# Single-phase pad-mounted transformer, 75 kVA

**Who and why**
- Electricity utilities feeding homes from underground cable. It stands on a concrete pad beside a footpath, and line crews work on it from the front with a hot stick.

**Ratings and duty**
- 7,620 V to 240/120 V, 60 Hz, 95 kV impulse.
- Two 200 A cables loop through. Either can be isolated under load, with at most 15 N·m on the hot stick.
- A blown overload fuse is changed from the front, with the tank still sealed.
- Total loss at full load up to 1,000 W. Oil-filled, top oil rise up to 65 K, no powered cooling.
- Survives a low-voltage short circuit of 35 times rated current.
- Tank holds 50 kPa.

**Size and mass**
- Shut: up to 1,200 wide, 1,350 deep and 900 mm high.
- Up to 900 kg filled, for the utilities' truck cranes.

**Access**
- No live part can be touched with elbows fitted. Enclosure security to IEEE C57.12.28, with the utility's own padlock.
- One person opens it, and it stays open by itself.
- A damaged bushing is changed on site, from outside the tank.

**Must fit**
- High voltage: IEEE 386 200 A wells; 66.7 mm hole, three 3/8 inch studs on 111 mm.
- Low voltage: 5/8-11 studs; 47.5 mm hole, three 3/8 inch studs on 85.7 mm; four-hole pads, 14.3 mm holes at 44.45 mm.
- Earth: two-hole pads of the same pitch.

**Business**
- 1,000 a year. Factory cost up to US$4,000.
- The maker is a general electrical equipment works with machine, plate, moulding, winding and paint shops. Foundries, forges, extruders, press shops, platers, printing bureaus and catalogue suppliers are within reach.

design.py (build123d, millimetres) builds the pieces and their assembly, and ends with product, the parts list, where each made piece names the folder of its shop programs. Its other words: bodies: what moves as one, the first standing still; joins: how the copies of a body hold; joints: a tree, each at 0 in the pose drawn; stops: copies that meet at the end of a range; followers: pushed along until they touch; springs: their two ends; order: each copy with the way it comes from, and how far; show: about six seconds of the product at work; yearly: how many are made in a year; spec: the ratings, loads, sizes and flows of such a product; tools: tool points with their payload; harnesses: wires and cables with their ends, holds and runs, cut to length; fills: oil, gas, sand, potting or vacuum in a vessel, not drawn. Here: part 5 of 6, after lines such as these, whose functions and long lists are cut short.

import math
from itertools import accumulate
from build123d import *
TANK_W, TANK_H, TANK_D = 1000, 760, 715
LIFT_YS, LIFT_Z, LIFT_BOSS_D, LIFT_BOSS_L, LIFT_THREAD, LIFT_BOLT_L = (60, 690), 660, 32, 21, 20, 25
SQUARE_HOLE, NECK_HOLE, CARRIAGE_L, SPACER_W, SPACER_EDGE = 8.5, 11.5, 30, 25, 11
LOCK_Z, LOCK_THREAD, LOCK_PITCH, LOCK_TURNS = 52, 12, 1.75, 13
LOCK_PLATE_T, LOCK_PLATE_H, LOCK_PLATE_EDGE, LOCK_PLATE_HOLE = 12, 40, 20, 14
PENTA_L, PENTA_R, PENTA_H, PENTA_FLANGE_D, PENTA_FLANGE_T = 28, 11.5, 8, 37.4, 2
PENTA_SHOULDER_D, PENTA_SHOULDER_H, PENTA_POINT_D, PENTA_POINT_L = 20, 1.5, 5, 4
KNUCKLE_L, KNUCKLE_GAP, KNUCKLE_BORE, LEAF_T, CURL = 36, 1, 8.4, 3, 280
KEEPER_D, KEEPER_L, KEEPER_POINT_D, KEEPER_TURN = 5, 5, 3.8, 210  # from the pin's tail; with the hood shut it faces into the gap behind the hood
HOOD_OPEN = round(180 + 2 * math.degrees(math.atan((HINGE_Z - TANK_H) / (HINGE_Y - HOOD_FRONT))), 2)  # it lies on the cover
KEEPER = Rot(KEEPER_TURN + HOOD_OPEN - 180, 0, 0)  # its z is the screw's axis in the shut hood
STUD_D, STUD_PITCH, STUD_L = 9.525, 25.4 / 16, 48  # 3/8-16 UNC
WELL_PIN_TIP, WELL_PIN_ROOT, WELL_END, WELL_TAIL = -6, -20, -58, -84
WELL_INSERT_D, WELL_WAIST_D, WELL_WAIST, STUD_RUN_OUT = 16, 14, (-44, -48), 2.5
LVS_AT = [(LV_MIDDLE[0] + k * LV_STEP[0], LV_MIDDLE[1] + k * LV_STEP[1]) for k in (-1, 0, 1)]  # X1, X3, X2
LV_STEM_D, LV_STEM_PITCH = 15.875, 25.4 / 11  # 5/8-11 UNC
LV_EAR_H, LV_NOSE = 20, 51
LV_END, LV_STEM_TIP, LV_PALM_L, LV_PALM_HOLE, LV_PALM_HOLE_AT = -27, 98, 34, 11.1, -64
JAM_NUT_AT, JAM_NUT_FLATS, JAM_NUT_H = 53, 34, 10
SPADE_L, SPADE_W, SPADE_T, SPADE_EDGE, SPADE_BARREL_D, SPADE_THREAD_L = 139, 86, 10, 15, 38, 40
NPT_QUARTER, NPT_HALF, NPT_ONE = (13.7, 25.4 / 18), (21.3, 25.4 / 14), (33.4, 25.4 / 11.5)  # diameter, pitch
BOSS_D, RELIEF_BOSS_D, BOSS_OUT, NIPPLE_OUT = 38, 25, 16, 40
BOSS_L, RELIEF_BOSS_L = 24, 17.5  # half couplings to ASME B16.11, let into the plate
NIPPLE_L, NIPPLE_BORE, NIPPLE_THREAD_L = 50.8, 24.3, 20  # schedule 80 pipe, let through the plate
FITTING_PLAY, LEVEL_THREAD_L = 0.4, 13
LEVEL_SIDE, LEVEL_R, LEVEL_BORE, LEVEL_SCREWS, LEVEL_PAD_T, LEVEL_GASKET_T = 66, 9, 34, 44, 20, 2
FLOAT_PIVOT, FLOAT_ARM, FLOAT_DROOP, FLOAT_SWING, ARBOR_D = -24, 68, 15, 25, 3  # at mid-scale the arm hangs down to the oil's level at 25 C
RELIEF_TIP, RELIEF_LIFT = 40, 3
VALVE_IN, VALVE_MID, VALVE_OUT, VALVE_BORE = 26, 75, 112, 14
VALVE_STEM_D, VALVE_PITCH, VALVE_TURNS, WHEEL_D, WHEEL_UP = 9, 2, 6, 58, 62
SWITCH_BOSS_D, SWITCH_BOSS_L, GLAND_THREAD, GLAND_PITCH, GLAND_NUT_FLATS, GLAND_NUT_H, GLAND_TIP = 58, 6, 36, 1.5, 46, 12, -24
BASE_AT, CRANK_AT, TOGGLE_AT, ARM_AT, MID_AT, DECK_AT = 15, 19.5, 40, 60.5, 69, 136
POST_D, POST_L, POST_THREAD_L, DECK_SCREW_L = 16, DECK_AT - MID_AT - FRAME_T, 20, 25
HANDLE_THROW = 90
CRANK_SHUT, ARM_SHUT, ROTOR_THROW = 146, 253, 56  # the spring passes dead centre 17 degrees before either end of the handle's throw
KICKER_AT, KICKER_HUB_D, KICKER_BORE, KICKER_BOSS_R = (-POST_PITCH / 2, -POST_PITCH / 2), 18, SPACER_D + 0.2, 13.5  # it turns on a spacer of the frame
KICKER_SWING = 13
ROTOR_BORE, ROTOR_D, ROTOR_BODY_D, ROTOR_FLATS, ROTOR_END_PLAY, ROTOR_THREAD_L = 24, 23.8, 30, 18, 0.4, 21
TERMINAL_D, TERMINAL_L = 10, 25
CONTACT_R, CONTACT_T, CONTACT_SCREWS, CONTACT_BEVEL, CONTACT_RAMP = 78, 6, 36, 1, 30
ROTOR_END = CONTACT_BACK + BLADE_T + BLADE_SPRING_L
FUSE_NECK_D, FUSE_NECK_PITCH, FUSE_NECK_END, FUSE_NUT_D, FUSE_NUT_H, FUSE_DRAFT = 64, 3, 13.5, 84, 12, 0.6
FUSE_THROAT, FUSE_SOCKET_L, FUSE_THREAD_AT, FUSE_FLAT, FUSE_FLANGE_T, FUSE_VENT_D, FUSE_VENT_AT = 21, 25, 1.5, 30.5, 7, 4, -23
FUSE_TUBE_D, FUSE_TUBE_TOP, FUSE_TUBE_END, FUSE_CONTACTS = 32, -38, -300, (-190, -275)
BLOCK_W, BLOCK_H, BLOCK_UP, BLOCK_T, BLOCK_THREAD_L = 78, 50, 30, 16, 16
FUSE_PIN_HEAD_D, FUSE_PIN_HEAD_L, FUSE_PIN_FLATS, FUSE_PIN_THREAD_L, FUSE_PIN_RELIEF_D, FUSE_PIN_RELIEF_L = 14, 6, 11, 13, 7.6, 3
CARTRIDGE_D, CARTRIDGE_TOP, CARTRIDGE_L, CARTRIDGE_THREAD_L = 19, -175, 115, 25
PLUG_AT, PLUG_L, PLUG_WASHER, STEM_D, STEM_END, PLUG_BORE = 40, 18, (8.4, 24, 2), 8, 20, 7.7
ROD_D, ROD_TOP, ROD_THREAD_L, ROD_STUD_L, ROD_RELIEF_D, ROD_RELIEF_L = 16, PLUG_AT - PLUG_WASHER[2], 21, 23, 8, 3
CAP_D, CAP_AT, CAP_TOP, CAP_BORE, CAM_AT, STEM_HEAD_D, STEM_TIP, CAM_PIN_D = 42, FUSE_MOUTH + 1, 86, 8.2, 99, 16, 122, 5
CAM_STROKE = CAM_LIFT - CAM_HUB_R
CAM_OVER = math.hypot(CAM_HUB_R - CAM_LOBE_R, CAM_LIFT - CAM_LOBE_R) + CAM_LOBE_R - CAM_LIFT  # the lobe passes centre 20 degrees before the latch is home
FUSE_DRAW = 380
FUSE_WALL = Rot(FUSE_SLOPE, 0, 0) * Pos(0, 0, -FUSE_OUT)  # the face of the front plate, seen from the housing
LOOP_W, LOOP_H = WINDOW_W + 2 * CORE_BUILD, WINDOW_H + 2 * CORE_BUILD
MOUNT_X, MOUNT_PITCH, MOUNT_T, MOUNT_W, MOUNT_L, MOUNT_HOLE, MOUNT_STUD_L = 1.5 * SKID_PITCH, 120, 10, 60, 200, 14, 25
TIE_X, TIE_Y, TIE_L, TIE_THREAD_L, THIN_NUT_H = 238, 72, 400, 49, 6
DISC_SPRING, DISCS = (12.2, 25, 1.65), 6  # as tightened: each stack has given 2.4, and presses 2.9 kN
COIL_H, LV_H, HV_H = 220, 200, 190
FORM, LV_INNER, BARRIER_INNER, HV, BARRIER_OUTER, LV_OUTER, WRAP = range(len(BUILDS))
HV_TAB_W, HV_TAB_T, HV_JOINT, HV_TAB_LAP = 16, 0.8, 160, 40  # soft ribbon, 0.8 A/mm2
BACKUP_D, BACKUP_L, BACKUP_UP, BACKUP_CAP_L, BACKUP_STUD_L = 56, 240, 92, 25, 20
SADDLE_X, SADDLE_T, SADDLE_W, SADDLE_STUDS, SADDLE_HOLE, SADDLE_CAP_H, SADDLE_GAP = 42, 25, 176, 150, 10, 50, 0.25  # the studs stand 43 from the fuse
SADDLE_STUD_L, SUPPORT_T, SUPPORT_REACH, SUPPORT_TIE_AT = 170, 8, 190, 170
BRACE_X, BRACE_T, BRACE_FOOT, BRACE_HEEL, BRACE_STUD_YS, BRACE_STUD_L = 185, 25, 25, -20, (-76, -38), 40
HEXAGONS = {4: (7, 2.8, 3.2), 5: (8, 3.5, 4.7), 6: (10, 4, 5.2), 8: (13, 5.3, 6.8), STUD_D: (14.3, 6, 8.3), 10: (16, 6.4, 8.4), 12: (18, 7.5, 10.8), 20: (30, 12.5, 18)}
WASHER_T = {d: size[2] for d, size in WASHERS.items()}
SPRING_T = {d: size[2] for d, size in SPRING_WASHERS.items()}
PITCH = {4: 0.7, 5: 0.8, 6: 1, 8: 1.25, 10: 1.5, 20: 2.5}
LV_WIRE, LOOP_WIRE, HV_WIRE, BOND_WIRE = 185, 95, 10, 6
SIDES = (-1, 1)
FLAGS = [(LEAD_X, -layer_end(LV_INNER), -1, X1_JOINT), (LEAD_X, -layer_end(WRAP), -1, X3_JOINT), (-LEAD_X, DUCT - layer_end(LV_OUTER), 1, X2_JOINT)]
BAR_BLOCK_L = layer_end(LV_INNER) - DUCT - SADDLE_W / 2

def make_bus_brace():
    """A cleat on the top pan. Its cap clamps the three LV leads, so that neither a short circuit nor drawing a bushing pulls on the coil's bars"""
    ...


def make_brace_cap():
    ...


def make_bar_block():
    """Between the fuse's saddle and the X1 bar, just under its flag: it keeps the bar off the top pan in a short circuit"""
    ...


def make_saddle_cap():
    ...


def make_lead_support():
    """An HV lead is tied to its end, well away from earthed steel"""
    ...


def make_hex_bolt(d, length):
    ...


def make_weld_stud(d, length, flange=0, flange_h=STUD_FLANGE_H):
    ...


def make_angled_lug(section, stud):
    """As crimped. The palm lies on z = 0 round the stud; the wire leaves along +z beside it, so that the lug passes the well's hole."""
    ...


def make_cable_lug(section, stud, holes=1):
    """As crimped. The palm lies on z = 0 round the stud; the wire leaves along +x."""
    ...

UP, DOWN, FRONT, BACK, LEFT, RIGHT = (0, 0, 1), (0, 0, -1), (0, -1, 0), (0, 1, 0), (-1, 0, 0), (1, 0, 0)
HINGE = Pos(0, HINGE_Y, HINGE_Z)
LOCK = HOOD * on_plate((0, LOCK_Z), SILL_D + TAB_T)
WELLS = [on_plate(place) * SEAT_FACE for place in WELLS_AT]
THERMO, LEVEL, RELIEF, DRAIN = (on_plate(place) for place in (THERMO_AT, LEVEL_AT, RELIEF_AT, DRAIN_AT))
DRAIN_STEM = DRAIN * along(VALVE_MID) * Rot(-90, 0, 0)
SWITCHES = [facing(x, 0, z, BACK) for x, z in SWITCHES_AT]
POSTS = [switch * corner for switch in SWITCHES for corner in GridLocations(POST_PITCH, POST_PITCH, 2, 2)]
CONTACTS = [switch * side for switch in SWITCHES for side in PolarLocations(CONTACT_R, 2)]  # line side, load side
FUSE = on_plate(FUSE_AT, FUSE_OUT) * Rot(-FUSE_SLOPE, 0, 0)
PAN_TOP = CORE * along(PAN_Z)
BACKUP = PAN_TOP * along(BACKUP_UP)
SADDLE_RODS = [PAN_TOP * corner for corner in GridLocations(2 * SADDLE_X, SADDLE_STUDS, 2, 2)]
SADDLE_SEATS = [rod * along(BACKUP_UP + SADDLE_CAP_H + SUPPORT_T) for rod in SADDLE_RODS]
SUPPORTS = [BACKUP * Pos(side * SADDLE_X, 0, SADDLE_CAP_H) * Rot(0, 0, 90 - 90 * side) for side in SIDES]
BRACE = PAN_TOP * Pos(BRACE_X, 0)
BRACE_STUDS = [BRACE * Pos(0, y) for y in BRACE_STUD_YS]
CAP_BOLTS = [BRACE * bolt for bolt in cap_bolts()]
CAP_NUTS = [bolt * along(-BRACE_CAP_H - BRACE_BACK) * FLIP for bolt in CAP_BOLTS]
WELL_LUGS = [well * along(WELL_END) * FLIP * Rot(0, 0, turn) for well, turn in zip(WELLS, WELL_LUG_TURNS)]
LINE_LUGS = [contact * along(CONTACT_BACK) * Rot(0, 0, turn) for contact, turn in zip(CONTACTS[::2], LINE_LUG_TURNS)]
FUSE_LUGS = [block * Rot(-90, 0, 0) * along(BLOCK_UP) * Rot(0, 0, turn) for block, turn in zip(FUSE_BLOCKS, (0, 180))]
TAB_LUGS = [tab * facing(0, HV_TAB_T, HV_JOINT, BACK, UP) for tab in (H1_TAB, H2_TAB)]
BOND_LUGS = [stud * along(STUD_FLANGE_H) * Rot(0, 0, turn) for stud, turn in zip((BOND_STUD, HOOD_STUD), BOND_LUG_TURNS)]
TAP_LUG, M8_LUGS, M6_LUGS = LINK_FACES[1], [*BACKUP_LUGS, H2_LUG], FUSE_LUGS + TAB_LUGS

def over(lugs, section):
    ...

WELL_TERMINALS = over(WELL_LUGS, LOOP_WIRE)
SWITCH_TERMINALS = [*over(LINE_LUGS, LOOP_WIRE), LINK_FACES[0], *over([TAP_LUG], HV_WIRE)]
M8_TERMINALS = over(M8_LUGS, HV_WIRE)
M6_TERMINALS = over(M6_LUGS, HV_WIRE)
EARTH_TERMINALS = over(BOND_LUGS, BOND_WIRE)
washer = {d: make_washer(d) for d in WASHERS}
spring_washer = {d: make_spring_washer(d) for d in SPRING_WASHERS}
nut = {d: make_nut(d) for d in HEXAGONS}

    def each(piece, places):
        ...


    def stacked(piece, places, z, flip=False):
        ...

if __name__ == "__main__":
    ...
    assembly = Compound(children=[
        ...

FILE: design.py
        *each(make_saddle_cap(), [BACKUP * Pos(side * SADDLE_X, 0) for side in SIDES]),  # Saddle cap
        *each(make_lead_support(), SUPPORTS),  # Lead support
        *each(make_weld_stud(8, SADDLE_STUD_L), SADDLE_RODS),  # Saddle stud
        *each(washer[8], SADDLE_SEATS),  # Saddle washer
        *stacked(spring_washer[8], SADDLE_SEATS, WASHER_T[8]),  # Saddle spring washer
        *stacked(nut[8], SADDLE_SEATS, WASHER_T[8] + SPRING_T[8]),  # Saddle nut
        BRACE * make_bus_brace(),  # Bus brace-1
        *each(make_weld_stud(8, BRACE_STUD_L), BRACE_STUDS),  # Brace stud
        *stacked(washer[8], BRACE_STUDS, BRACE_FOOT),  # Brace washer
        *stacked(spring_washer[8], BRACE_STUDS, BRACE_FOOT + WASHER_T[8]),  # Brace spring washer
        *stacked(nut[8], BRACE_STUDS, BRACE_FOOT + WASHER_T[8] + SPRING_T[8]),  # Brace nut
        BRACE * make_brace_cap(),  # Brace cap-1
        *each(washer[8], CAP_BOLTS + CAP_NUTS),  # Cap washer
        *stacked(make_hex_bolt(8, 80), CAP_BOLTS, WASHER_T[8]),  # Cap bolt
        *stacked(spring_washer[8], CAP_NUTS, WASHER_T[8]),  # Cap spring washer
        *stacked(nut[8], CAP_NUTS, WASHER_T[8] + SPRING_T[8]),  # Cap nut
        PAN_TOP * Pos(SADDLE_X, -(SADDLE_W + BAR_BLOCK_L) / 2) * make_bar_block(),  # Bar block-1
        *each(make_angled_lug(LOOP_WIRE, 10), WELL_LUGS),  # Well lug
        *each(make_cable_lug(LOOP_WIRE, TERMINAL_D), LINE_LUGS),  # Switch lug
        TAP_LUG * make_cable_lug(HV_WIRE, TERMINAL_D),  # Tap lug-1
        *each(make_cable_lug(HV_WIRE, 8), M8_LUGS),  # HV lug M8
        *each(make_cable_lug(HV_WIRE, 6), M6_LUGS),  # HV lug M6
        *each(make_cable_lug(BOND_WIRE, 6), BOND_LUGS),  # Bond lug
        *each(spring_washer[TERMINAL_D], SWITCH_TERMINALS),  # Switch terminal washer
        *stacked(nut[TERMINAL_D], SWITCH_TERMINALS, SPRING_T[TERMINAL_D]),  # Switch terminal nut
        *each(spring_washer[10], WELL_TERMINALS),  # Well lead washer
        *stacked(nut[STUD_D], WELL_TERMINALS, SPRING_T[10]),  # Well lead nut
        *each(spring_washer[8], M8_TERMINALS),  # Terminal washer
        *stacked(nut[8], M8_TERMINALS, SPRING_T[8]),  # Terminal nut
        *each(spring_washer[6], M6_TERMINALS),  # Lead washer
        *stacked(make_hex_bolt(6, 16), over(FUSE_LUGS, HV_WIRE), SPRING_T[6]),  # Lug screw
        *stacked(make_hex_bolt(6, 12), over(TAB_LUGS, HV_WIRE), SPRING_T[6]),  # Short lug screw
        *stacked(nut[6], TAB_LUGS, -HV_TAB_T, flip=True),  # Lug nut
        *each(spring_washer[6], EARTH_TERMINALS),  # Earth washer
        *stacked(nut[6], EARTH_TERMINALS, SPRING_T[6]),  # Earth nut
    ])


# ======================================================================== Product

def point(place, *offset):
    return [round(v, 3) for v in (place * Pos(*offset)).position]


def way(place, *local):
    return [round(v, 5) for v in (place * Pos(*(local or UP))).position - place.position]


def copies(name, last, first=1):
    return [f"{name}-{k}" for k in range(first, last + 1)]


def share(name, unit, count):
    """The copies that belong to one of several like units."""
    return copies(name, unit * count, (unit - 1) * count + 1)


def thread(male, d, pitch, start, end):
    start, end = ([0, 0, v] if isinstance(v, (int, float)) else list(v) for v in (start, end))
    return {"male": male, "d": d, "pitch": round(pitch, 3), "from": start, "to": end}


def made(material, finish, *names, **more):
    return {name: {"folder": name.lower().replace(" ", "_").replace("-", "_"), "material": material, "finish": finish, **more} for name in names}


def bought(sold_as, finish, *names, **more):
    return {name: {"bought": sold_as, "finish": finish, **more} for name in names}


def joined(how, base, *others):
    return [[other, base, how] for other in others]


def put(names, come_from=None, travel=60, **more):
    step = {"put": [names] if isinstance(names, str) else list(names), **more}
    return {**step, "from": list(come_from), "travel": travel} if come_from else step


def in_turn(come_from, travel, *lots):
    return [put(names, come_from, travel) for names in lots]


def by_way(path, *lots):
    return [put(names, path=[[length * v for v in heading] for heading, length in path]) for names in lots]


def group(name, *steps):
    return {"group": name, "steps": list(steps)}


GREEN, GREY, STAINLESS, PAPER, BOARD, LAMINATE = "#3f6446 paint", "grey paint", "stainless steel", "#b98557 plastic", "#c9a36a plastic", "#a8b060 plastic"
STEEL, SS304 = "mild steel S235", "stainless steel 304"
THERMOMETER = "bimetal top-oil thermometer with drag pointer, 3 inch dial, 0 to 120 C, 1/2 NPT"
LEVEL_GAUGE = "magnetic oil level gauge with float, 66 square flange"
RELIEF_VALVE = "pressure relief valve with pull ring, 1/4 NPT, 69 kPa, self-resealing"
DRAIN_VALVE = "brass drain valve with sampler, 1 NPT"

PIECES = {
    **made("structural steel S355", GREEN, "Floor", "Front plate", "Back plate", "Tank side", "Cover", "Cover rib", "Wall stiffener", "Side stiffener", "Lifting rib"),
    **made(STEEL, GREEN, "Floor angle", "Base angle", "Tank lip", "Switch boss", "Fuse stop ring", "Cover ledge",
           "Nameplate bracket", "Core mount", "Stay lug", "Sill front", "Sill left", "Sill right", "Sill spacer", "Hold-down cleat", "Padlock eye",
           "Hood wrap", "Hood front", "Hood stiffener", "Groove floor", "Groove band", "Side baffle left", "Side baffle right", "Front baffle", "Front barrier", "Lock tab", "Guard cup"),
    **made(SS304, GREEN, "LV insert", "Parking stand", "Tank leaf left", "Tank leaf right", "Hinge pin"),
    **made(SS304, GREEN, "Hood leaf", threads=[thread(False, KEEPER_D, PITCH[KEEPER_D], *(point(KEEPER, 0, 0, KNUCKLE_BORE / 2 + wall) for wall in (LEAF_T, 0)))]),
    **made(SS304, STAINLESS, "Ground rail", "Drip tray", "Fuse cap", "Fuse handle", "Switch shaft"),
    **made(SS304, "copper", "Ground bracket"),  # copper faced
    **made(SS304, STAINLESS, "Lifting boss", threads=[thread(False, LIFT_THREAD, PITCH[LIFT_THREAD], LIFT_BOSS_L, 0)]),
    **made(STEEL, GREEN, "Level pad", threads=[thread(False, 5, 0.8, point(at, 0, 0, LEVEL_PAD_T), point(at, 0, 0, LEVEL_PAD_T - LEVEL_THREAD_L)) for at in GridLocations(LEVEL_SCREWS, LEVEL_SCREWS, 2, 2)]),
    **made(STEEL, "zinc steel", "Lock plate", threads=[thread(False, LOCK_THREAD, LOCK_PITCH, LOCK_PLATE_T, 0)]),
    **made(SS304, STAINLESS, "Penta bolt", threads=[thread(True, LOCK_THREAD, LOCK_PITCH, PENTA_POINT_L - PENTA_L, -2 * LOCK_PITCH)]),
    **made("aluminium 5052-H32", "#dcd8cc paint", "Nameplate"),
    **made("foam", "black rubber", "Hood seal", "Front seal", "Side seal"),
    **made("rubber NBR", "black rubber", "Well gasket", "LV gasket", "Level gasket", "Gland gasket", "Fuse gasket", "Fuse seal", "Vent plug", "Switch buffer"),

    **made("epoxy moulding compound", "black plastic", "Bushing well", "LV bushing"),
    **made("copper ETP", "copper", "Well stud", threads=[thread(True, STUD_D, STUD_PITCH, WELL_PIN_TIP, WELL_PIN_ROOT + STUD_RUN_OUT), thread(True, STUD_D, STUD_PITCH, WELL_TAIL, WELL_END - STUD_RUN_OUT)]),
    **made("TPE", "#e8122f plastic", "Well cap"),
    **made("copper ETP", "copper", "LV stem", threads=[thread(True, LV_STEM_D, LV_STEM_PITCH, LV_STEM_TIP, LV_NOSE + 1)]),
    **made("brass C360", "brass", "Jam nut", threads=[thread(False, LV_STEM_D, LV_STEM_PITCH, 0, JAM_NUT_H)]),
    **made("copper ETP", "tin", "Spade", threads=[thread(False, LV_STEM_D, LV_STEM_PITCH, 0, SPADE_THREAD_L)]),
    **made("copper ETP", "copper", "Ground strap", "Core earth strap", "Loop link"),
    **made("copper ETP", "copper", "HV tab", flexible=True),

    **made("aluminium A356", "#e6e6e2 paint", "Switch handle"),
    **made("aluminium 6061-T6", "aluminium", "Gland nut", threads=[thread(False, GLAND_THREAD, GLAND_PITCH, 0, GLAND_NUT_H)]),
    **made("brass C360", "tin", "Switch gland", threads=[thread(True, GLAND_THREAD, GLAND_PITCH, GLAND_TIP, -2)]),
    **made(STEEL, "blackened steel", "Switch base", "Switch stop plate", "Switch spacer", "Buffer spacer", "Kicker hub", "Kicker lever", "Kicker finger"),
    **made(SS304, STAINLESS, "Switch crank", "Crank pin", "Toggle arm", "Toggle pin", "Blade carrier"),
    **made("copper CuCr1Zr", "silver", "Switch blade"),  # it stays springy beside the braze
    **made("tungsten-copper contact", "silver", "Blade tip", "Contact tip"),
    **made("spring steel", "blackened steel", "Toggle spring", "Blade spring", "Button spring"),
    **made("G10 laminate", LAMINATE, "Switch post", threads=[thread(False, 6, 1, 0, POST_THREAD_L), thread(False, 8, 1.25, POST_L, POST_L - POST_THREAD_L)]),
    **made("G10 laminate", LAMINATE, "Switch rotor", threads=[thread(False, 8, 1.25, ARM_AT, ARM_AT + ROTOR_THREAD_L), thread(False, 8, 1.25, ROTOR_END, ROTOR_END - ROTOR_THREAD_L)]),
    **made("GPO-3 laminate", "#a5342b plastic", "Switch deck", "Contact pad"),
    **made("copper ETP", "silver", "Fixed contact",
           threads=[thread(False, TERMINAL_D, PITCH[TERMINAL_D], 0, CONTACT_T), *(thread(False, 6, 1, (0, side * CONTACT_SCREWS / 2, 0), (0, side * CONTACT_SCREWS / 2, CONTACT_T)) for side in SIDES)]),

    **made("BMC", "black plastic", "Fuse housing",
           threads=[thread(True, FUSE_NECK_D, FUSE_NECK_PITCH, *(point(FUSE_WALL, 0, 0, z) for z in (FUSE_NECK_END - 0.5, FUSE_THREAD_AT + 0.5)))]),
    **made("BMC", "black plastic", "Fuse nut", threads=[thread(False, FUSE_NECK_D, FUSE_NECK_PITCH, 0, FUSE_NUT_H)]),
    **made("filament-wound GRP", LAMINATE, "Fuse tube"),
    **made("brass C360", "silver", "Fuse contact block",
           threads=[thread(False, 6, 1, (0, BLOCK_UP, 0), (0, FUSE_TUBE_D / 2, 0)), *(thread(False, 10, 1.5, (side * BLOCK_W / 2, 0, 0), (side * (BLOCK_W / 2 - BLOCK_THREAD_L), 0, 0)) for side in SIDES)]),
    **made("brass C360", "silver", "Fuse contact pin", threads=[thread(True, 10, 1.5, -FUSE_PIN_THREAD_L, -FUSE_PIN_RELIEF_L)]),
    **made("brass C360", "silver", "Contact button"),
    **made("G10 laminate", LAMINATE, "Fuse rod", threads=[thread(False, STEM_D, 1.25, ROD_TOP, ROD_TOP - ROD_THREAD_L), thread(True, 10, 1.5, CARTRIDGE_TOP - ROD_STUD_L, CARTRIDGE_TOP - ROD_RELIEF_L)]),
    **made(SS304, STAINLESS, "Fuse stem", threads=[thread(True, STEM_D, 1.25, STEM_END - CAM_AT, PLUG_AT + 2 - CAM_AT)]),

    **made("insulation winding", PAPER, "Coil form", "Inner barrier", "Outer barrier", "Coil wrap", "Inner LV collar", "HV collar", "Outer LV collar"),
    **made("aluminium winding", "aluminium", "Inner LV winding", "Outer LV winding"),
    **made("copper winding", "copper", "HV winding"),
    **made("pressboard", BOARD, "Duct stick", "Window pad", "Window packing", "Pan liner", "Side liner"),
    **made("laminated pressboard", BOARD, "Core wedge", "Coil block", "End block"),
    **made("densified wood", "beech", "Fuse saddle", "Saddle cap", "Lead support", "Bus brace", "Brace cap", "Bar block"),
    **made("aluminium 1350", "aluminium", "Inner start bar", "Inner finish bar", "Outer start bar", "Outer finish bar"),
    **made("grain-oriented electrical steel", "steel", "Core loop"),
    **made(STEEL, GREY, "Bottom pan", "Top pan", "Pan stop", "Lifting plate", "Core stay"),

    **bought(THERMOMETER, STAINLESS, "Thermometer case", material=SS304, grams=330, threads=[thread(True, *NPT_HALF, 2, BOSS_OUT + 1)]),
    **bought(THERMOMETER, "#4a4a46 paint", "Thermometer dial", material="aluminium 5052-H32", grams=10),
    **bought(THERMOMETER, "#e9d9d4 paint", "Thermometer pointer", material="aluminium 5052-H32", grams=1),
    **bought(THERMOMETER, "#c8443c paint", "Drag pointer", material="aluminium 5052-H32", grams=1),
    **bought(THERMOMETER, "clear", "Thermometer window", material="glass", grams=18),
    **bought(LEVEL_GAUGE, "#d9dad6 paint", "Level gauge case", material="aluminium A380", grams=240),
    **bought(LEVEL_GAUGE, "black plastic", "Level float", material="PA6", grams=12),
    **bought(LEVEL_GAUGE, "#4a4a3c paint", "Level dial", material="aluminium 5052-H32", grams=5),
    **bought(LEVEL_GAUGE, "#e2c24a paint", "Level pointer", material="aluminium 5052-H32", grams=1),
    **bought(LEVEL_GAUGE, "clear", "Level window", material="glass", grams=8),
    **bought(RELIEF_VALVE, "brass", "Relief valve body", material="brass C360", grams=78, threads=[thread(True, *NPT_QUARTER, 4, BOSS_OUT + 1)]),
    **bought(RELIEF_VALVE, STAINLESS, "Relief valve poppet", material=SS304, grams=8),
    **bought(DRAIN_VALVE, "brass", "Drain valve body", material="brass CW617N", grams=760,
             threads=[thread(False, *NPT_ONE, VALVE_IN, NIPPLE_OUT + 2), thread(False, *NPT_ONE, VALVE_OUT, VALVE_OUT - 12),
                      thread(False, VALVE_STEM_D, VALVE_PITCH, (0, 22, VALVE_MID), (0, 52, VALVE_MID))]),
    **bought(DRAIN_VALVE, "brass", "Drain valve wheel", material="brass CW617N", grams=130, threads=[thread(True, VALVE_STEM_D, VALVE_PITCH, 9, 46)]),
    **bought("forged steel half coupling 1/2 NPT, ASME B16.11 class 6000, A105", GREEN, "Pipe boss", material=STEEL, grams=155, threads=[thread(False, *NPT_HALF, BOSS_OUT, BOSS_OUT - BOSS_L)]),
    **bought("forged steel half coupling 1/4 NPT, ASME B16.11 class 6000, A105", GREEN, "Relief boss", material=STEEL, grams=50, threads=[thread(False, *NPT_QUARTER, BOSS_OUT, BOSS_OUT - RELIEF_BOSS_L)]),
    **bought("steel pipe nipple 1 NPT x 2 inch, ASTM A733 schedule 80, threaded one end", GREEN, "Drain nipple", material=STEEL, grams=150,
             threads=[thread(True, *NPT_ONE, NIPPLE_OUT, NIPPLE_OUT - NIPPLE_THREAD_L)]),
    **bought("square-head pipe plug 1 NPT, brass", "brass", "Drain plug", material="brass CW617N", grams=170, threads=[thread(True, *NPT_ONE, -10, 4)]),
    **bought("hexagon-head pipe plug 1/2 NPT, steel", GREEN, "Fill plug", material=STEEL, grams=115, threads=[thread(True, *NPT_HALF, 3, BOSS_OUT + 3)]),
    **bought("blind rubber grommet for a 44 mm hole, 2 mm panel", "black rubber", "Port grommet", material="rubber EPDM", grams=13),
    **bought("bayonet expulsion fuse cartridge with link, 8.3 kV 25 A", "#d8c9a0 plastic", "Fuse cartridge", material="brass C360", grams=95, threads=[thread(False, 10, 1.5, 0, -CARTRIDGE_THREAD_L)]),
    **bought("under-oil current-limiting backup fuse, 8.3 kV 100 A, 50 kA", "#d8c9a0 plastic", "Backup fuse", material="filament-wound GRP", grams=1300,
             threads=[thread(True, 8, 1.25, side * (BACKUP_L / 2 + BACKUP_STUD_L), side * BACKUP_L / 2) for side in SIDES]),
    **bought("steel strapping 19 x 0.5, sealed", "blackened steel", "Core band", material="spring steel", grams=75, flexible=True),

    **bought("ISO4017 M20x25", STAINLESS, "Lifting bolt"),
    **bought("ISO4017 M12x25", "brass", "Ground bolt"),
    **bought("ISO4017 M12x40", "zinc steel", "Flag bolt"),
    **bought("ISO4017 M10x30", "zinc steel", "Lap bolt"),
    **bought("ISO4017 M10x20", "zinc steel", "Core earth bolt"),
    **bought("ISO4017 M8x80", STAINLESS, "Cap bolt"),
    **bought("ISO4762 M10x25", STAINLESS, "Terminal bolt"),
    **bought("ISO4017 M6x16", "brass", "Lug screw"),
    **bought("ISO4017 M6x12", "brass", "Short lug screw"),
    **bought("ISO4762 M6x70", "zinc steel", "Frame screw"),
    **bought("ISO4762 M6x30", "zinc steel", "Contact screw"),
    **bought("ISO4762 M5x25", STAINLESS, "Level screw"),
    **bought("ISO4762 M4x14", STAINLESS, "Tray screw"),
    **bought("ISO7380 M8x20", "zinc steel", "Rotor screw"),
    **bought("ISO7380 M5x12", STAINLESS, "Lip screw"),
    **bought("ISO4026 M10x8", "zinc steel", "Button screw"),
    **bought("ISO4026 M5x5", STAINLESS, "Hinge set screw"),
    **bought("ISO4032 M12", "brass", "Ground nut"),
    **bought("ISO4032 M12", "zinc steel", "Flag nut", "Tie nut"),
    **bought("ISO4035 M12", "zinc steel", "Tie lock nut"),
    **bought("ISO4032 M10", "zinc steel", "Core earth nut", "Mount nut", "Lap nut"),
    **bought("ISO4032 M10", "brass", "Switch terminal nut"),
    **bought("ISO4032 M8", STAINLESS, "Sill nut", "Saddle nut", "Brace nut", "Cap nut"),
    **bought("ISO4032 M8", "brass", "Terminal nut"),
    **bought("ISO4032 M6", STAINLESS, "Earth nut"),
    **bought("ISO4032 M6", "brass", "Lug nut"),
    **bought("ISO4032 M5", STAINLESS, "Lip nut"),
    **bought("ISO10511 M4", STAINLESS, "Tray nut"),
    **bought("ISO7089 M12", "brass", "Ground washer"),
    **bought("ISO7089 M10", STAINLESS, "Flange washer", "Lap washer", "Core earth washer"),
    **bought("ISO7089 M8", STAINLESS, "Sill washer", "Saddle washer", "Brace washer", "Cap washer"),
    **bought("ISO7089 M6", STAINLESS, "Contact washer"),
    **bought("ORING 11x1.8", "black rubber", "Shaft O-ring", material="rubber FKM"),
    **bought("wrapped composite bush 24 x 27 x 4", "tin-plated steel", "Wrapped bush", material="mild steel strip with sintered bronze and PTFE lining", grams=3.6),
    **bought("insulating hexagon bolt M8 x 25, glass-epoxy", LAMINATE, "Deck screw", material="G10 laminate", grams=3.6, threads=[thread(True, 8, 1.25, -DECK_SCREW_L, 0)]),
    **bought("large or penny washer ISO7093 M12, 37 x 3, brass", "brass", "Strap washer", material="brass C260", grams=24),
    **bought("large or penny washer ISO7093 M12, 37 x 3, zinc steel", "zinc steel", "Flag washer", "Tie washer", material="zinc steel", grams=22),
    **bought("large or penny washer ISO7093 M10, 30 x 2.5, zinc steel", "zinc steel", "Mount washer", material="zinc steel", grams=12),
    **bought("large or penny washer ISO7093 M8, 24 x 2, stainless", STAINLESS, "Seal washer", "Lock plate washer", "Rotor washer", material=SS304, grams=6.3),
    **bought("large or penny washer ISO7093 M6, 18 x 1.6, stainless", STAINLESS, "Tab washer", material=SS304, grams=2.8),
    **bought("conical spring washer M12, DIN 6796, 13 x 29 x 3", "blackened steel", "Flag conical washer", material="spring steel", grams=12.4),
    **bought("conical spring washer M10, DIN 6796, 10.5 x 23 x 2.5", "blackened steel", "Lap conical washer", material="spring steel", grams=6.5),
    **bought("disc spring washer DIN 2093 A 25, 12.2 x 25 x 1.5, 2.05 high, stacked in turn", "blackened steel", "Tie spring washer", material="spring steel", grams=4.4),
    **bought(f"hexagon bolt M12 x {TIE_L}, DIN 601, zinc steel 4.6", "zinc steel", "Tie bolt", material="zinc steel", grams=365, threads=[thread(True, 12, 1.75, -TIE_L, TIE_THREAD_L - TIE_L)]),
    **bought("spring lock washer M10, DIN 127 B, 10.2 x 18.1 x 2.2", STAINLESS, "Flange spring washer", "Core earth spring washer", "Mount spring washer", "Well lead washer",
             "Switch terminal washer", material="stainless spring steel 301", grams=2.6),
    **bought("spring lock washer M8, DIN 127 B, 8.1 x 14.8 x 2", STAINLESS, "Terminal washer", "Saddle spring washer", "Brace spring washer", "Cap spring washer",
             material="stainless spring steel 301", grams=1.6),
    **bought("spring lock washer M6, DIN 127 B, 6.1 x 11.8 x 1.6", STAINLESS, "Lead washer", "Earth washer", material="stainless spring steel 301", grams=0.8),
    **bought("carriage bolt M8 x 30, DIN 603, stainless", STAINLESS, "Carriage bolt", material=SS304, grams=16.5, threads=[thread(True, 8, 1.25, -CARRIAGE_L, -8)]),
    **bought("carriage bolt M6 x 16, DIN 603, stainless", STAINLESS, "Tab screw", material=SS304, grams=6.2, threads=[thread(True, 6, 1, -16, -5)]),
    **bought("flange nut M8, smooth, DIN 6923, stainless", STAINLESS, "Lock plate nut", material=SS304, grams=7.9, threads=[thread(False, 8, 1.25, 0, 8)]),
    **bought("flange nut M6, smooth, DIN 6923, stainless", STAINLESS, "Tab nut", material=SS304, grams=3.8, threads=[thread(False, 6, 1, 0, 6)]),
    **bought("hexagon nut 3/8-16 UNC, stainless", STAINLESS, "Flange nut", material=SS304, grams=7, threads=[thread(False, STUD_D, STUD_PITCH, 0, HEXAGONS[STUD_D][2])]),
    **bought("hexagon nut 3/8-16 UNC, brass", "brass", "Well lead nut", material="brass C360", grams=7.5, threads=[thread(False, STUD_D, STUD_PITCH, 0, HEXAGONS[STUD_D][2])]),
    **bought("round wire snap ring DIN 7993 B38, in a bore 38, wire 2.5, stainless", STAINLESS, "Cup ring", material="stainless spring steel 301", grams=4.1),
    **bought("conical compression spring, wire 1.2, 36 to 23 outside, 5 coils, free length 32, stainless", STAINLESS, "Bolt spring", material="stainless spring steel 301", grams=4),
    **bought("weld stud 3/8-16 x 1-7/8, stainless", STAINLESS, "Well mounting stud", "LV mounting stud", material=SS304, grams=24, threads=[thread(True, STUD_D, STUD_PITCH, STUD_L, 4)]),
    **bought("weld stud M6 x 16, ISO 13918 PT, stainless", STAINLESS, "Earth stud", material=SS304, grams=3, threads=[thread(True, 6, 1, 16, 2)]),
    **bought("weld stud M6 x 30, ISO 13918 PT, stainless", STAINLESS, "Hood earth stud", material=SS304, grams=5.5, threads=[thread(True, 6, 1, 30, 2)]),
    **bought("weld stud M8 x 20, ISO 13918 RD, stainless", STAINLESS, "H2 stud", material=SS304, grams=7, threads=[thread(True, 8, 1.25, 20, 2)]),
    **bought(f"weld stud M8 x {SADDLE_STUD_L}, ISO 13918 RD, steel 4.8", "steel", "Saddle stud", material=STEEL, grams=56, threads=[thread(True, 8, 1.25, SADDLE_STUD_L, SADDLE_STUD_L - 40)]),
    **bought("weld stud M8 x 40, ISO 13918 RD, steel 4.8", "steel", "Brace stud", material=STEEL, grams=13, threads=[thread(True, 8, 1.25, BRACE_STUD_L, 4)]),
    **bought("weld stud M10 x 25, ISO 13918 RD, steel 4.8", "steel", "Mount stud", material=STEEL, grams=13, threads=[thread(True, 10, 1.5, MOUNT_STUD_L, 4)]),
    **bought("slotted spring pin ISO 8752 4 x 14, heavy duty, stainless", STAINLESS, "Drive pin", material="stainless spring steel 301", grams=0.9),
    **bought("slotted spring pin ISO 8752 5 x 28, heavy duty, stainless", STAINLESS, "Handle pin", "Cam pin", material="stainless spring steel 301", grams=2.6),
    **bought("tubular crimp ring terminal 185 mm2, two holes at 40, M12", "tin", "Flag lug", material="copper ETP", grams=175),
    **bought("tubular crimp ring terminal 185 mm2, narrow palm, M10", "tin", "Stem lug", material="copper ETP", grams=110),
    **bought("tubular crimp ring terminal 95 mm2, angled 90 degrees, M10", "tin", "Well lug", material="copper ETP", grams=46),
    **bought("tubular crimp ring terminal 95 mm2, M10", "tin", "Switch lug", material="copper ETP", grams=42),
    **bought("tubular crimp ring terminal 10 mm2, M10", "tin", "Tap lug", material="copper ETP", grams=4.8),
    **bought("tubular crimp ring terminal 10 mm2, M8", "tin", "HV lug M8", material="copper ETP", grams=3.8),
    **bought("tubular crimp ring terminal 10 mm2, M6", "tin", "HV lug M6", material="copper ETP", grams=4.2),
    **bought("tubular crimp ring terminal 6 mm2, M6", "tin", "Bond lug", material="copper ETP", grams=2.2),
}

HOOD_WELDMENT = ["Hood wrap-1", "Hood front-1", "Hood stiffener-1", "Groove floor-1", "Groove band-1", "Side baffle left-1", "Side baffle right-1", "Front baffle-1", "Front barrier-1", "Hood earth stud-1",
                 *copies("Hood leaf", 2)]
FRONT_WELDS = [*copies("Pipe boss", 2), "Relief boss-1", *copies("Switch boss", 2), "Drain nipple-1", "Level pad-1", "Earth stud-1"]
FRONT_BRACKETS = ["Parking stand-1", *copies("Ground bracket", 2), "Ground rail-1", "Nameplate bracket-1"]
THERMOMETER_PARTS = ["Thermometer case-1", "Thermometer dial-1", "Thermometer pointer-1", "Thermometer window-1", "Drag pointer-1"]
LEVEL_PARTS = ["Level gauge case-1", "Level float-1", "Level dial-1", "Level pointer-1", "Level window-1"]
LAYERS = ["Coil form-1", "Inner LV winding-1", "Inner barrier-1", "HV winding-1", "Outer barrier-1", "Outer LV winding-1", "Coil wrap-1"]
COLLARS = {LV_INNER: "Inner LV collar", HV: "HV collar", LV_OUTER: "Outer LV collar"}
STARTS = {LV_INNER: "Inner start bar-1", HV: "HV tab-2", LV_OUTER: "Outer start bar-1"}
FINISHES = {LV_INNER: "Inner finish bar-1", HV: "HV tab-1", LV_OUTER: "Outer finish bar-1"}
SWITCH_UNITS = [(1, "A", SWITCHES[0]), (2, "B", SWITCHES[1])]
WELL_OUT, WELL_IN = way(WELLS[0]), way(WELLS[0], *DOWN)
FUSE_UP, FUSE_DOWN, FUSE_ACROSS = way(FUSE), way(FUSE, *DOWN), way(FUSE, 0, 1, 0)
CAP_UP, CAP_DOWN = way(CAP_BOLTS[0]), way(CAP_NUTS[0])

BODIES = {
    "tank": ["Floor-1"],
    "hood": [*HOOD_WELDMENT, "Hood seal-1", "Front seal-1", *copies("Side seal", 2), "Lock tab-1", "Guard cup-1", "Cup ring-1", "Bolt spring-1", *copies("Tab screw", 2), *copies("Tab washer", 2), *copies("Tab nut", 2),
             *copies("Hinge pin", 2), *copies("Hinge set screw", 2), "Bond lug-2", "Earth washer-2", "Earth nut-2"],
    "lock bolt": ["Penta bolt-1"],
    **{f"handle {name}": [f"Switch handle-{k}", f"Handle pin-{k}", f"Switch shaft-{k}", f"Switch crank-{k}", f"Crank pin-{k}", *share("Shaft O-ring", k, 2)] for k, name, _ in SWITCH_UNITS},
    **{f"rotor {name}": [f"Switch rotor-{k}", f"Toggle arm-{k}", f"Toggle pin-{k}", f"Blade carrier-{k}", f"Blade spring-{k}", *share("Switch blade", k, 2), *share("Drive pin", k, 2),
                         *share("Blade tip", k, 4), *share("Rotor washer", k, 2), *share("Rotor screw", k, 2)] for k, name, _ in SWITCH_UNITS},
    **{f"kicker {name}": [f"Kicker hub-{k}", f"Kicker lever-{k}", f"Kicker finger-{k}"] for k, name, _ in SWITCH_UNITS},
    "fuse holder": ["Fuse rod-1", "Fuse cartridge-1", "Seal washer-1", "Fuse seal-1", "Fuse stem-1", "Cam pin-1"],
    "fuse cap": ["Fuse cap-1"],
    "fuse latch": ["Fuse handle-1"],
    "drain wheel": ["Drain valve wheel-1"],
    "relief poppet": ["Relief valve poppet-1"],
    "float": ["Level float-1"],
}

JOINS = [
    # The tank is MIG welded oil-tight. Studs are arc welded; holes clear their collars, and the one under the H2 lug is milled off.
    *joined("weld", "Floor-1", *copies("Floor angle", 4), *copies("Core mount", 2), "Base angle-1", "Front plate-1", "Back plate-1", *copies("Tank side", 2),
            *copies("Wall stiffener", 3), *copies("Side stiffener", 4)),
    *joined("weld", "Front plate-1", "LV insert-1", "Tank lip-1", "Wall stiffener-1", "Fuse stop ring-1", *FRONT_WELDS, *FRONT_BRACKETS, *copies("Well mounting stud", 6), *copies("Tank side", 2)),
    *joined("weld", "Back plate-1", *copies("Wall stiffener", 3, 2), "Stay lug-1", *copies("Tank side", 2)),
    ["H2 stud-1", "Wall stiffener-2", "weld"],
    *(join for end in ("Base angle-1", "Back plate-1") for join in joined("weld", end, *copies("Floor angle", 4))),
    *joined("weld", "Cover-1", *copies("Cover rib", 2), "Front plate-1", "Back plate-1", *copies("Cover ledge", 2)),  # over each ledge, the weld fills the root gap to the tank's side
    *joined("weld", "LV insert-1", *copies("LV mounting stud", 9)),
    *joined("weld", "Tank lip-1", "Tank leaf left-1", "Tank leaf right-1"),
    *joined("weld", "Stay lug-1", "Mount stud-6"),

    *(join for k in (1, 2) for join in (
        *joined("weld", f"Tank side-{k}", f"Cover ledge-{k}", *share("Side stiffener", k, 2), *share("Lifting rib", k, 2), *share("Lifting boss", k, 2)),
        *joined("weld", f"Core mount-{k}", *share("Mount stud", k, 2)),
        [f"Bushing well-{k}", f"Well stud-{k}", "overmould"],
        [f"Well cap-{k}", f"Bushing well-{k}", "press"],
        [f"Switch base-{k}", f"Switch gland-{k}", "solder"],  # torch brazed with silver
        *joined("weld", f"Switch crank-{k}", f"Switch shaft-{k}", f"Crank pin-{k}"),
        [f"Toggle pin-{k}", f"Toggle arm-{k}", "weld"],
        [f"Toggle arm-{k}", f"Switch rotor-{k}", "glue"],  # epoxy fills the play on the square
        *joined("press", f"Handle pin-{k}", f"Switch shaft-{k}", f"Switch handle-{k}"),
        *joined("weld", f"Kicker hub-{k}", f"Kicker lever-{k}", f"Kicker finger-{k}"),
        *joined("press", f"Blade carrier-{k}", *share("Drive pin", k, 2)),
        [f"Wrapped bush-{k}", f"Switch stop plate-{k}", "press"],
        [f"Core earth strap-{k}", f"Core loop-{k}", "press"],
        [f"Core band-{k}", f"Core loop-{k}", "tie"])),
    # Screws in the switches and the fuse's contacts are set with oil-proof thread-locking resin.
    *(join for k in (1, 2) for join in (*joined("glue", f"Switch rotor-{k}", *share("Rotor screw", k, 2)), *joined("glue", f"Fuse contact block-{k}", f"Button screw-{k}", f"Fuse contact pin-{k}"))),
    *(join for k in range(1, len(POSTS) + 1) for join in joined("glue", f"Switch post-{k}", f"Frame screw-{k}", f"Deck screw-{k}")),
    *(join for k in range(1, len(CONTACTS) + 1) for join in joined("glue", f"Fixed contact-{k}", *share("Contact screw", k, 2))),
    # The arcing tips are torch brazed with silver, and dressed flush before the contacts are plated.
    *(join for k in range(1, len(CONTACTS) + 1) for join in ([f"Contact tip-{k}", f"Fixed contact-{k}", "solder"], *joined("solder", f"Switch blade-{k}", *share("Blade tip", k, 2)))),
    *([f"LV bushing-{k}", f"LV stem-{k}", "overmould"] for k in (1, 2, 3)),
    # Sill and hood are stitch welded, their outer corners welded through and ground.
    *joined("weld", "Sill front-1", "Sill left-1", "Sill right-1", "Padlock eye-1"),
    *joined("weld", "Sill left-1", "Sill spacer-1", "Hold-down cleat-1"),
    *joined("weld", "Sill right-1", "Sill spacer-2", "Hold-down cleat-2"),
    *joined("weld", "Hood wrap-1", "Hood front-1", "Groove floor-1", "Side baffle left-1", "Side baffle right-1", "Hood earth stud-1", *copies("Hood leaf", 2)),
    *joined("weld", "Hood front-1", "Hood stiffener-1", "Front baffle-1"),
    ["Groove band-1", "Groove floor-1", "weld"], ["Front barrier-1", "Front baffle-1", "weld"],
    ["Guard cup-1", "Lock tab-1", "weld"], ["Cup ring-1", "Guard cup-1", "snap"],
    *([f"Tab nut-{k}", f"Tab screw-{k}", "glue"] for k in (1, 2)),  # thread-locking resin, once the tab is set
    ["Hood seal-1", "Groove floor-1", "glue"], ["Front seal-1", "Front baffle-1", "glue"], ["Side seal-1", "Side baffle left-1", "glue"], ["Side seal-2", "Side baffle right-1", "glue"],
    ["Cam pin-1", "Fuse stem-1", "press"], ["Vent plug-1", "Fuse housing-1", "press"],
    ["Fuse stem-1", "Fuse rod-1", "glue"],  # epoxy in the thread, once the cam's squeeze is set
    *joined("glue", "Level gauge case-1", "Level dial-1", "Level window-1"), ["Level pointer-1", "Level gauge case-1", "press"],
    ["Nameplate-1", "Nameplate bracket-1", "glue"],
    *joined("glue", "Fuse tube-1", "Fuse housing-1", *copies("Fuse contact block", 2)),
    # The coil is bonded by the epoxy on its paper; lead bars are TIG welded to the strip, and tabs torch brazed to the wire
    *(join for layer in range(LV_INNER, WRAP + 1) for join in joined("glue", LAYERS[layer - 1], LAYERS[layer], *share("Duct stick", layer, 6))),
    *(join for layer, collar in COLLARS.items() for join in joined("glue", LAYERS[layer], *copies(collar, 2))),
    *(join for layer in STARTS for join in joined("solder" if layer == HV else "weld", LAYERS[layer], STARTS[layer], FINISHES[layer])),
    *joined("glue", "Coil form-1", *copies("Core wedge", 2)),
    *joined("glue", "HV collar-1", "Window pad-1", "Window pad-3", *copies("Coil block", 2)),
    *joined("glue", "HV collar-2", "Window pad-2", "Window pad-4", *copies("Coil block", 4, 3)),
    *joined("glue", "Coil wrap-1", *copies("Window packing", 2)),
    *joined("glue", "Bottom pan-1", *copies("Pan liner", 2), *copies("Side liner", 2)),
    *joined("glue", "Top pan-1", *copies("Pan liner", 4, 3), *copies("Side liner", 4, 3)),
    *joined("weld", "Bottom pan-1", *copies("Pan stop", 2)),
    *joined("weld", "Top pan-1", *copies("Lifting plate", 2), *copies("Saddle stud", 4), *copies("Brace stud", 2), "Mount stud-5"),
    *([f"End block-{k}", f"Pan stop-{k}", "glue"] for k in (1, 2)),
    ["Bar block-1", "Fuse saddle-2", "glue"],
]

JOINTS = [
    {"name": "hood", "type": "hinge", "on": "tank", "moves": "hood", "at": point(HINGE), "axis": RIGHT, "range": [0, HOOD_OPEN], "holds_by": "hand"},
    # The socket pushes the bolt through its first 4 mm against the spring, until its thread meets the lock plate
    {"name": "lock bolt", "type": "screw", "on": "hood", "moves": "lock bolt", "at": point(LOCK), "axis": way(LOCK, *DOWN), "pitch": LOCK_PITCH, "range": [0, 360 * LOCK_TURNS], "after": {"hood": HOOD_OPEN}},
    # The toggle spring throws the contacts, either way, soon after dead centre. In opening, the kicker first breaks them free and wipes them along the tongues
    *({"name": f"switch {name}", "type": "hinge", "on": "tank", "moves": f"handle {name}", "at": point(place), "axis": FRONT, "range": [0, HANDLE_THROW], "after": {f"contacts {name}": ROTOR_THROW}}
      for _, name, place in SWITCH_UNITS),
    *({"name": f"contacts {name}", "type": "hinge", "on": "tank", "moves": f"rotor {name}", "at": point(place, 0, 0, DECK_AT), "axis": BACK, "range": [0, ROTOR_THROW]} for _, name, place in SWITCH_UNITS),
    *({"name": f"kicker {name}", "type": "hinge", "on": "tank", "moves": f"kicker {name}", "at": point(place, *KICKER_AT, TOGGLE_AT), "axis": FRONT, "range": [0, KICKER_SWING],
       "after": {f"contacts {name}": ROTOR_THROW}} for _, name, place in SWITCH_UNITS),
    {"name": "fuse holder", "type": "slide", "on": "tank", "moves": "fuse holder", "at": point(FUSE), "axis": FUSE_UP, "range": [0, FUSE_DRAW], "comes_out": True, "after": {"fuse latch": 90},
     "holds_by": "hand"},  # latched, it is hooked under the housing's collar; drawn, it hangs on the hot stick
    {"name": "fuse cap", "type": "slide", "on": "fuse holder", "moves": "fuse cap", "at": point(FUSE, 0, 0, CAP_AT), "axis": FUSE_UP, "range": [-round(CAM_OVER, 2), CAM_STROKE]},
    {"name": "fuse latch", "type": "hinge", "on": "fuse holder", "moves": "fuse latch", "at": point(FUSE, 0, 0, CAM_AT), "axis": way(FUSE, 0, -1, 0), "range": [0, 90], "holds_by": ["Fuse handle-1", "Fuse cap-1"]},
    {"name": "drain valve", "type": "screw", "on": "tank", "moves": "drain wheel", "at": point(DRAIN_STEM), "axis": UP, "pitch": VALVE_PITCH, "range": [0, 360 * VALVE_TURNS]},
    {"name": "relief valve", "type": "slide", "on": "tank", "moves": "relief poppet", "at": point(RELIEF, 0, 0, RELIEF_TIP), "axis": FRONT, "range": [0, RELIEF_LIFT], "holds_by": "load"},
    {"name": "oil level", "type": "hinge", "on": "tank", "moves": "float", "at": point(LEVEL, 0, 0, FLOAT_PIVOT), "axis": RIGHT, "range": [-FLOAT_SWING, FLOAT_SWING], "holds_by": "load"},
]

STOPS = [
    {"joint": "hood", "at": 0, "between": ["Hood wrap-1", "Cover-1"]},
    {"joint": "hood", "at": HOOD_OPEN, "between": ["Hood wrap-1", "Sill right-1"]},
    {"joint": "lock bolt", "at": 0, "between": ["Penta bolt-1", "Cup ring-1"]},
    {"joint": "lock bolt", "at": 360 * LOCK_TURNS, "between": ["Penta bolt-1", "Lock tab-1"]},
    *({"joint": f"switch {name}", "at": end, "between": [f"Crank pin-{k}", f"Switch base-{k}"]} for k, name, _ in SWITCH_UNITS for end in (0, HANDLE_THROW)),
    *({"joint": f"contacts {name}", "at": end, "between": [f"Toggle arm-{k}", buffer]} for k, name, _ in SWITCH_UNITS for end, buffer in zip((ROTOR_THROW, 0), share("Switch buffer", k, 2))),
    {"joint": "fuse holder", "at": 0, "between": ["Seal washer-1", "Fuse housing-1"]},
    {"joint": "fuse latch", "at": 0, "between": ["Fuse handle-1", "Fuse cap-1"]},
    {"joint": "fuse latch", "at": 90, "between": ["Fuse handle-1", "Fuse stem-1"]},
]


def switch_steps(k, name):
    pair = (2 * k - 1, 2 * k)
    front_blade, back_blade = (f"@blade {n}" for n in pair)
    washers, screws = share("Rotor washer", k, 2), share("Rotor screw", k, 2)
    return [
        group(f"crank {name}", put(f"Switch shaft-{k}"), *in_turn(BACK, 40, f"Switch crank-{k}", f"Crank pin-{k}"), put(share("Shaft O-ring", k, 2), FRONT)),
        group(f"arm {name}", put(f"Toggle arm-{k}"), put(f"Toggle pin-{k}", FRONT, 40)),
        group(f"kicker {name}", put(f"Kicker hub-{k}"), put(f"Kicker lever-{k}", FRONT, 20), put(f"Kicker finger-{k}", BACK, 20)),
        group(f"stop plate {name}", put(f"Switch stop plate-{k}"), put(f"Wrapped bush-{k}", BACK, 20)),
        group(f"carrier {name}", put(f"Blade carrier-{k}"), put(share("Drive pin", k, 2), BACK, 20)),
        *(group(f"blade {n}", put(f"Switch blade-{n}"), put(share("Blade tip", n, 2), BACK, 10)) for n in pair),
        *(group(f"contact {n}", put(f"Fixed contact-{n}"), *in_turn(FRONT, 30, f"Contact tip-{n}", f"Terminal bolt-{n}")) for n in pair),
        group(f"pole {name}", put(f"Switch deck-{k}"), put(share("Switch post", k, 4), FRONT), put(share("Deck screw", k, 4), BACK, 30), put(f"Switch rotor-{k}", FRONT, 130),
              *in_turn(FRONT, 30, f"@stop plate {name}", f"@arm {name}", washers[0], screws[0]),
              *in_turn(BACK, 50, front_blade, f"@carrier {name}", share("Contact pad", k, 2), *(f"@contact {n}" for n in pair)),
              *in_turn(FRONT, 35, share("Contact washer", k, 4), share("Contact screw", k, 4)),
              *in_turn(BACK, 40, back_blade, f"Blade spring-{k}", washers[1], screws[1])),
        group(f"switch {name}", put(f"Switch gland-{k}"), put(f"Switch base-{k}", BACK), put(f"@crank {name}", BACK, 80),
              *in_turn(BACK, 60, [*share("Switch spacer", k, 2), *share("Buffer spacer", k, 2)], f"@kicker {name}", share("Switch buffer", k, 2), f"@pole {name}"),
              put(share("Frame screw", k, 4), FRONT, 75), put(f"Toggle spring-{k}", LEFT), put(f"Gland gasket-{k}", FRONT)),
        *by_way([(BACK, 70), (RIGHT, 40)], f"@switch {name}"), *in_turn(FRONT, 50, f"Gland nut-{k}", f"Switch handle-{k}"), put(f"Handle pin-{k}", UP, 35)]


def coil_steps():
    """Each layer is wound on the one under it."""
    steps = [put(LAYERS[FORM])]
    for layer in range(LV_INNER, WRAP + 1):
        steps.append(put(share("Duct stick", layer, 6), DOWN, COIL_H))
        if layer == HV:
            steps += [group("HV wire", put(LAYERS[HV]), put([STARTS[HV], FINISHES[HV]], UP, COIL_H)), put("@HV wire", in_place="wound")]
        elif layer in STARTS:
            steps += [put(STARTS[layer], UP, COIL_H), put(LAYERS[layer], in_place="wound"), put(FINISHES[layer], UP, COIL_H)]
        else:
            steps.append(put(LAYERS[layer], in_place="wound"))
        if layer in COLLARS:
            steps.append(put(copies(COLLARS[layer], 2), in_place="wound"))
    return steps


def lv_lead_steps(k):
    """Bolt an LV lead to its flag on the coil and to its bushing."""
    reach, out = LVS_AT[k - 1][0] - 150, [((UP, 20), (RIGHT, 80), (LEFT, 30))[k - 1], (UP, 400)]
    return [put(f"Flag lug-{k}", UP, 50), *by_way([(RIGHT, 35), (UP, 50), (LEFT, reach + 35)], f"Stem lug-{k}", f"Lap washer-{k}", f"Lap bolt-{k}"),
            *in_turn(LEFT, reach, f"Lap conical washer-{k}", f"Lap nut-{k}"), *by_way(out, share("Flag washer", k, 2)), *by_way([(BACK, 45), *out], share("Flag bolt", k, 2)),
            *in_turn(FRONT, 30, share("Flag washer", k + len(FLAGS), 2), share("Flag conical washer", k, 2), share("Flag nut", k, 2))]


ORDER = [
    # Weld the open tank, and coat it; the cover is coated apart, with its seam masked
    group("front", put("Front plate-1"), put("LV insert-1", FRONT), put(["Wall stiffener-1", "Fuse stop ring-1"], BACK), *in_turn(FRONT, 60, FRONT_WELDS, copies("LV mounting stud", 9)),
          put(copies("Well mounting stud", 6), WELL_OUT), *in_turn(FRONT, 60, FRONT_BRACKETS, "Tank lip-1")),
    group("back", put("Back plate-1"), put([*copies("Wall stiffener", 3, 2), "Stay lug-1"], FRONT), put("H2 stud-1", RIGHT), put("Mount stud-6", UP)),
    *(group(f"side {k}", put(f"Tank side-{k}"), put([*share("Side stiffener", k, 2), *share("Lifting rib", k, 2), f"Cover ledge-{k}"], inward, 80), put(share("Lifting boss", k, 2), outward))
      for k, outward, inward in ((1, LEFT, RIGHT), (2, RIGHT, LEFT))),
    put(copies("Floor angle", 4)), *in_turn(UP, 60, "Floor-1", copies("Core mount", 2), copies("Mount stud", 4)), put("Base angle-1", FRONT),
    put("@front", FRONT), put("@back", BACK), put("@side 1", LEFT, 80), put("@side 2", RIGHT, 80),
    # Bushings, switches, gauges and valves
    *(group(f"well {k}", put(f"Well stud-{k}"), put(f"Bushing well-{k}", WELL_OUT, 120)) for k in (1, 2)),
    *(group(f"bushing {k}", put(f"LV stem-{k}"), put(f"LV bushing-{k}", FRONT, 130)) for k in (1, 2, 3)),
    *in_turn(WELL_OUT, 140, copies("Well gasket", 2), "@well 1", "@well 2", copies("Flange washer", 6), copies("Flange spring washer", 6), copies("Flange nut", 6)),
    *in_turn(FRONT, 120, copies("LV gasket", 3), "@bushing 1", "@bushing 2", "@bushing 3", copies("Flange washer", 15, 7), copies("Flange spring washer", 15, 7), copies("Flange nut", 15, 7)),
    *(step for k, name, _ in SWITCH_UNITS for step in switch_steps(k, name)),
    put("Loop link-1", BACK, 30), put(copies("Well lug", 2), WELL_IN, 200), put(copies("Switch lug", 2), BACK, 40),
    *in_turn(WELL_IN, 200, copies("Well lead washer", 2), copies("Well lead nut", 2)), *by_way([(BACK, 40), (RIGHT, 40)], copies("Switch terminal washer", 3), copies("Switch terminal nut", 3)),
    *in_turn(FRONT, 170, THERMOMETER_PARTS, "Level gasket-1"), *by_way([(FRONT, 58), (UP, 16.5), (FRONT, 110)], LEVEL_PARTS),
    *in_turn(FRONT, 170, copies("Level screw", 4), ["Drain valve body-1", "Drain valve wheel-1"], "Drain plug-1"),
    group("coil", *coil_steps(), *in_turn(BACK, 350, copies("Window pad", 4), copies("Window packing", 2)), put(copies("Core loop", 2), in_place="wound"),
          put("Core earth strap-1", BACK, 130), put("Core earth strap-2", FRONT, 130),
          put("Core band-1", in_place="tied"), put("Core band-2", in_place="tied"), put(copies("Core wedge", 2), UP, 300), put(copies("Coil block", 2), DOWN, 80), put(copies("Coil block", 4, 3), UP, 160)),
    group("top pan", put("Top pan-1"), put([*copies("Lifting plate", 2), *copies("Saddle stud", 4), *copies("Brace stud", 2), "Mount stud-5"], UP), put([*copies("Pan liner", 4, 3), *copies("Side liner", 4, 3)], DOWN)),
    # The tie nuts are tightened again after drying, and then locked
    group("core and coil", put("Bottom pan-1"), *in_turn(UP, 180, copies("Pan stop", 2), [*copies("Pan liner", 2), *copies("Side liner", 2)], "@coil"),
          *(step for k, outward, inward in ((1, BACK, FRONT), (2, FRONT, BACK)) for step in (
              *in_turn(outward, 40, f"Core earth washer-{k}", f"Core earth bolt-{k}"), *by_way([(inward, 20), (UP, LOOP_H)], f"Core earth spring washer-{k}", f"Core earth nut-{k}"))),
          *in_turn(UP, LOOP_H + 10, copies("End block", 2), "@top pan"), put(copies("Tie bolt", 4), DOWN, TIE_L + 10),
          *in_turn(UP, 40, *(share("Tie spring washer", k + 1, 4) for k in range(DISCS)), copies("Tie washer", 4), copies("Tie nut", 4), copies("Tie lock nut", 4))),
    put("@core and coil", UP, TANK_H), *in_turn(UP, 40, "Core stay-1", copies("Mount washer", 6), copies("Mount spring washer", 6), copies("Mount nut", 6)),
    # Fuses and leads
    group("fuse housing", put("Fuse housing-1"), put("Vent plug-1", FUSE_ACROSS, 10), *in_turn(FUSE_DOWN, 130, "Fuse tube-1", "Fuse contact block-1", "Fuse contact block-2"),
          put(copies("Fuse contact pin", 2), RIGHT, 35), *in_turn(LEFT, 30, copies("Contact button", 2), copies("Button spring", 2), copies("Button screw", 2)),
          *by_way([(FRONT, 22), (FUSE_UP, 100)], "Fuse gasket-1")),
    *by_way([(BACK, 20.5), (FUSE_DOWN, 100)], "@fuse housing"), *by_way([(FRONT, 14.5), (UP, 6), (FUSE_UP, 90)], "Fuse nut-1"),
    *in_turn(UP, 45, "Bus brace-1", copies("Brace washer", 2), copies("Brace spring washer", 2), copies("Brace nut", 2)), *(step for k in (1, 3, 2) for step in lv_lead_steps(k)),
    *in_turn(CAP_UP, 85, "Brace cap-1", copies("Cap washer", 2), copies("Cap bolt", 2)), *by_way([(CAP_DOWN, 20), (RIGHT, 40)], copies("Cap washer", 4, 3), copies("Cap spring washer", 2), copies("Cap nut", 2)),
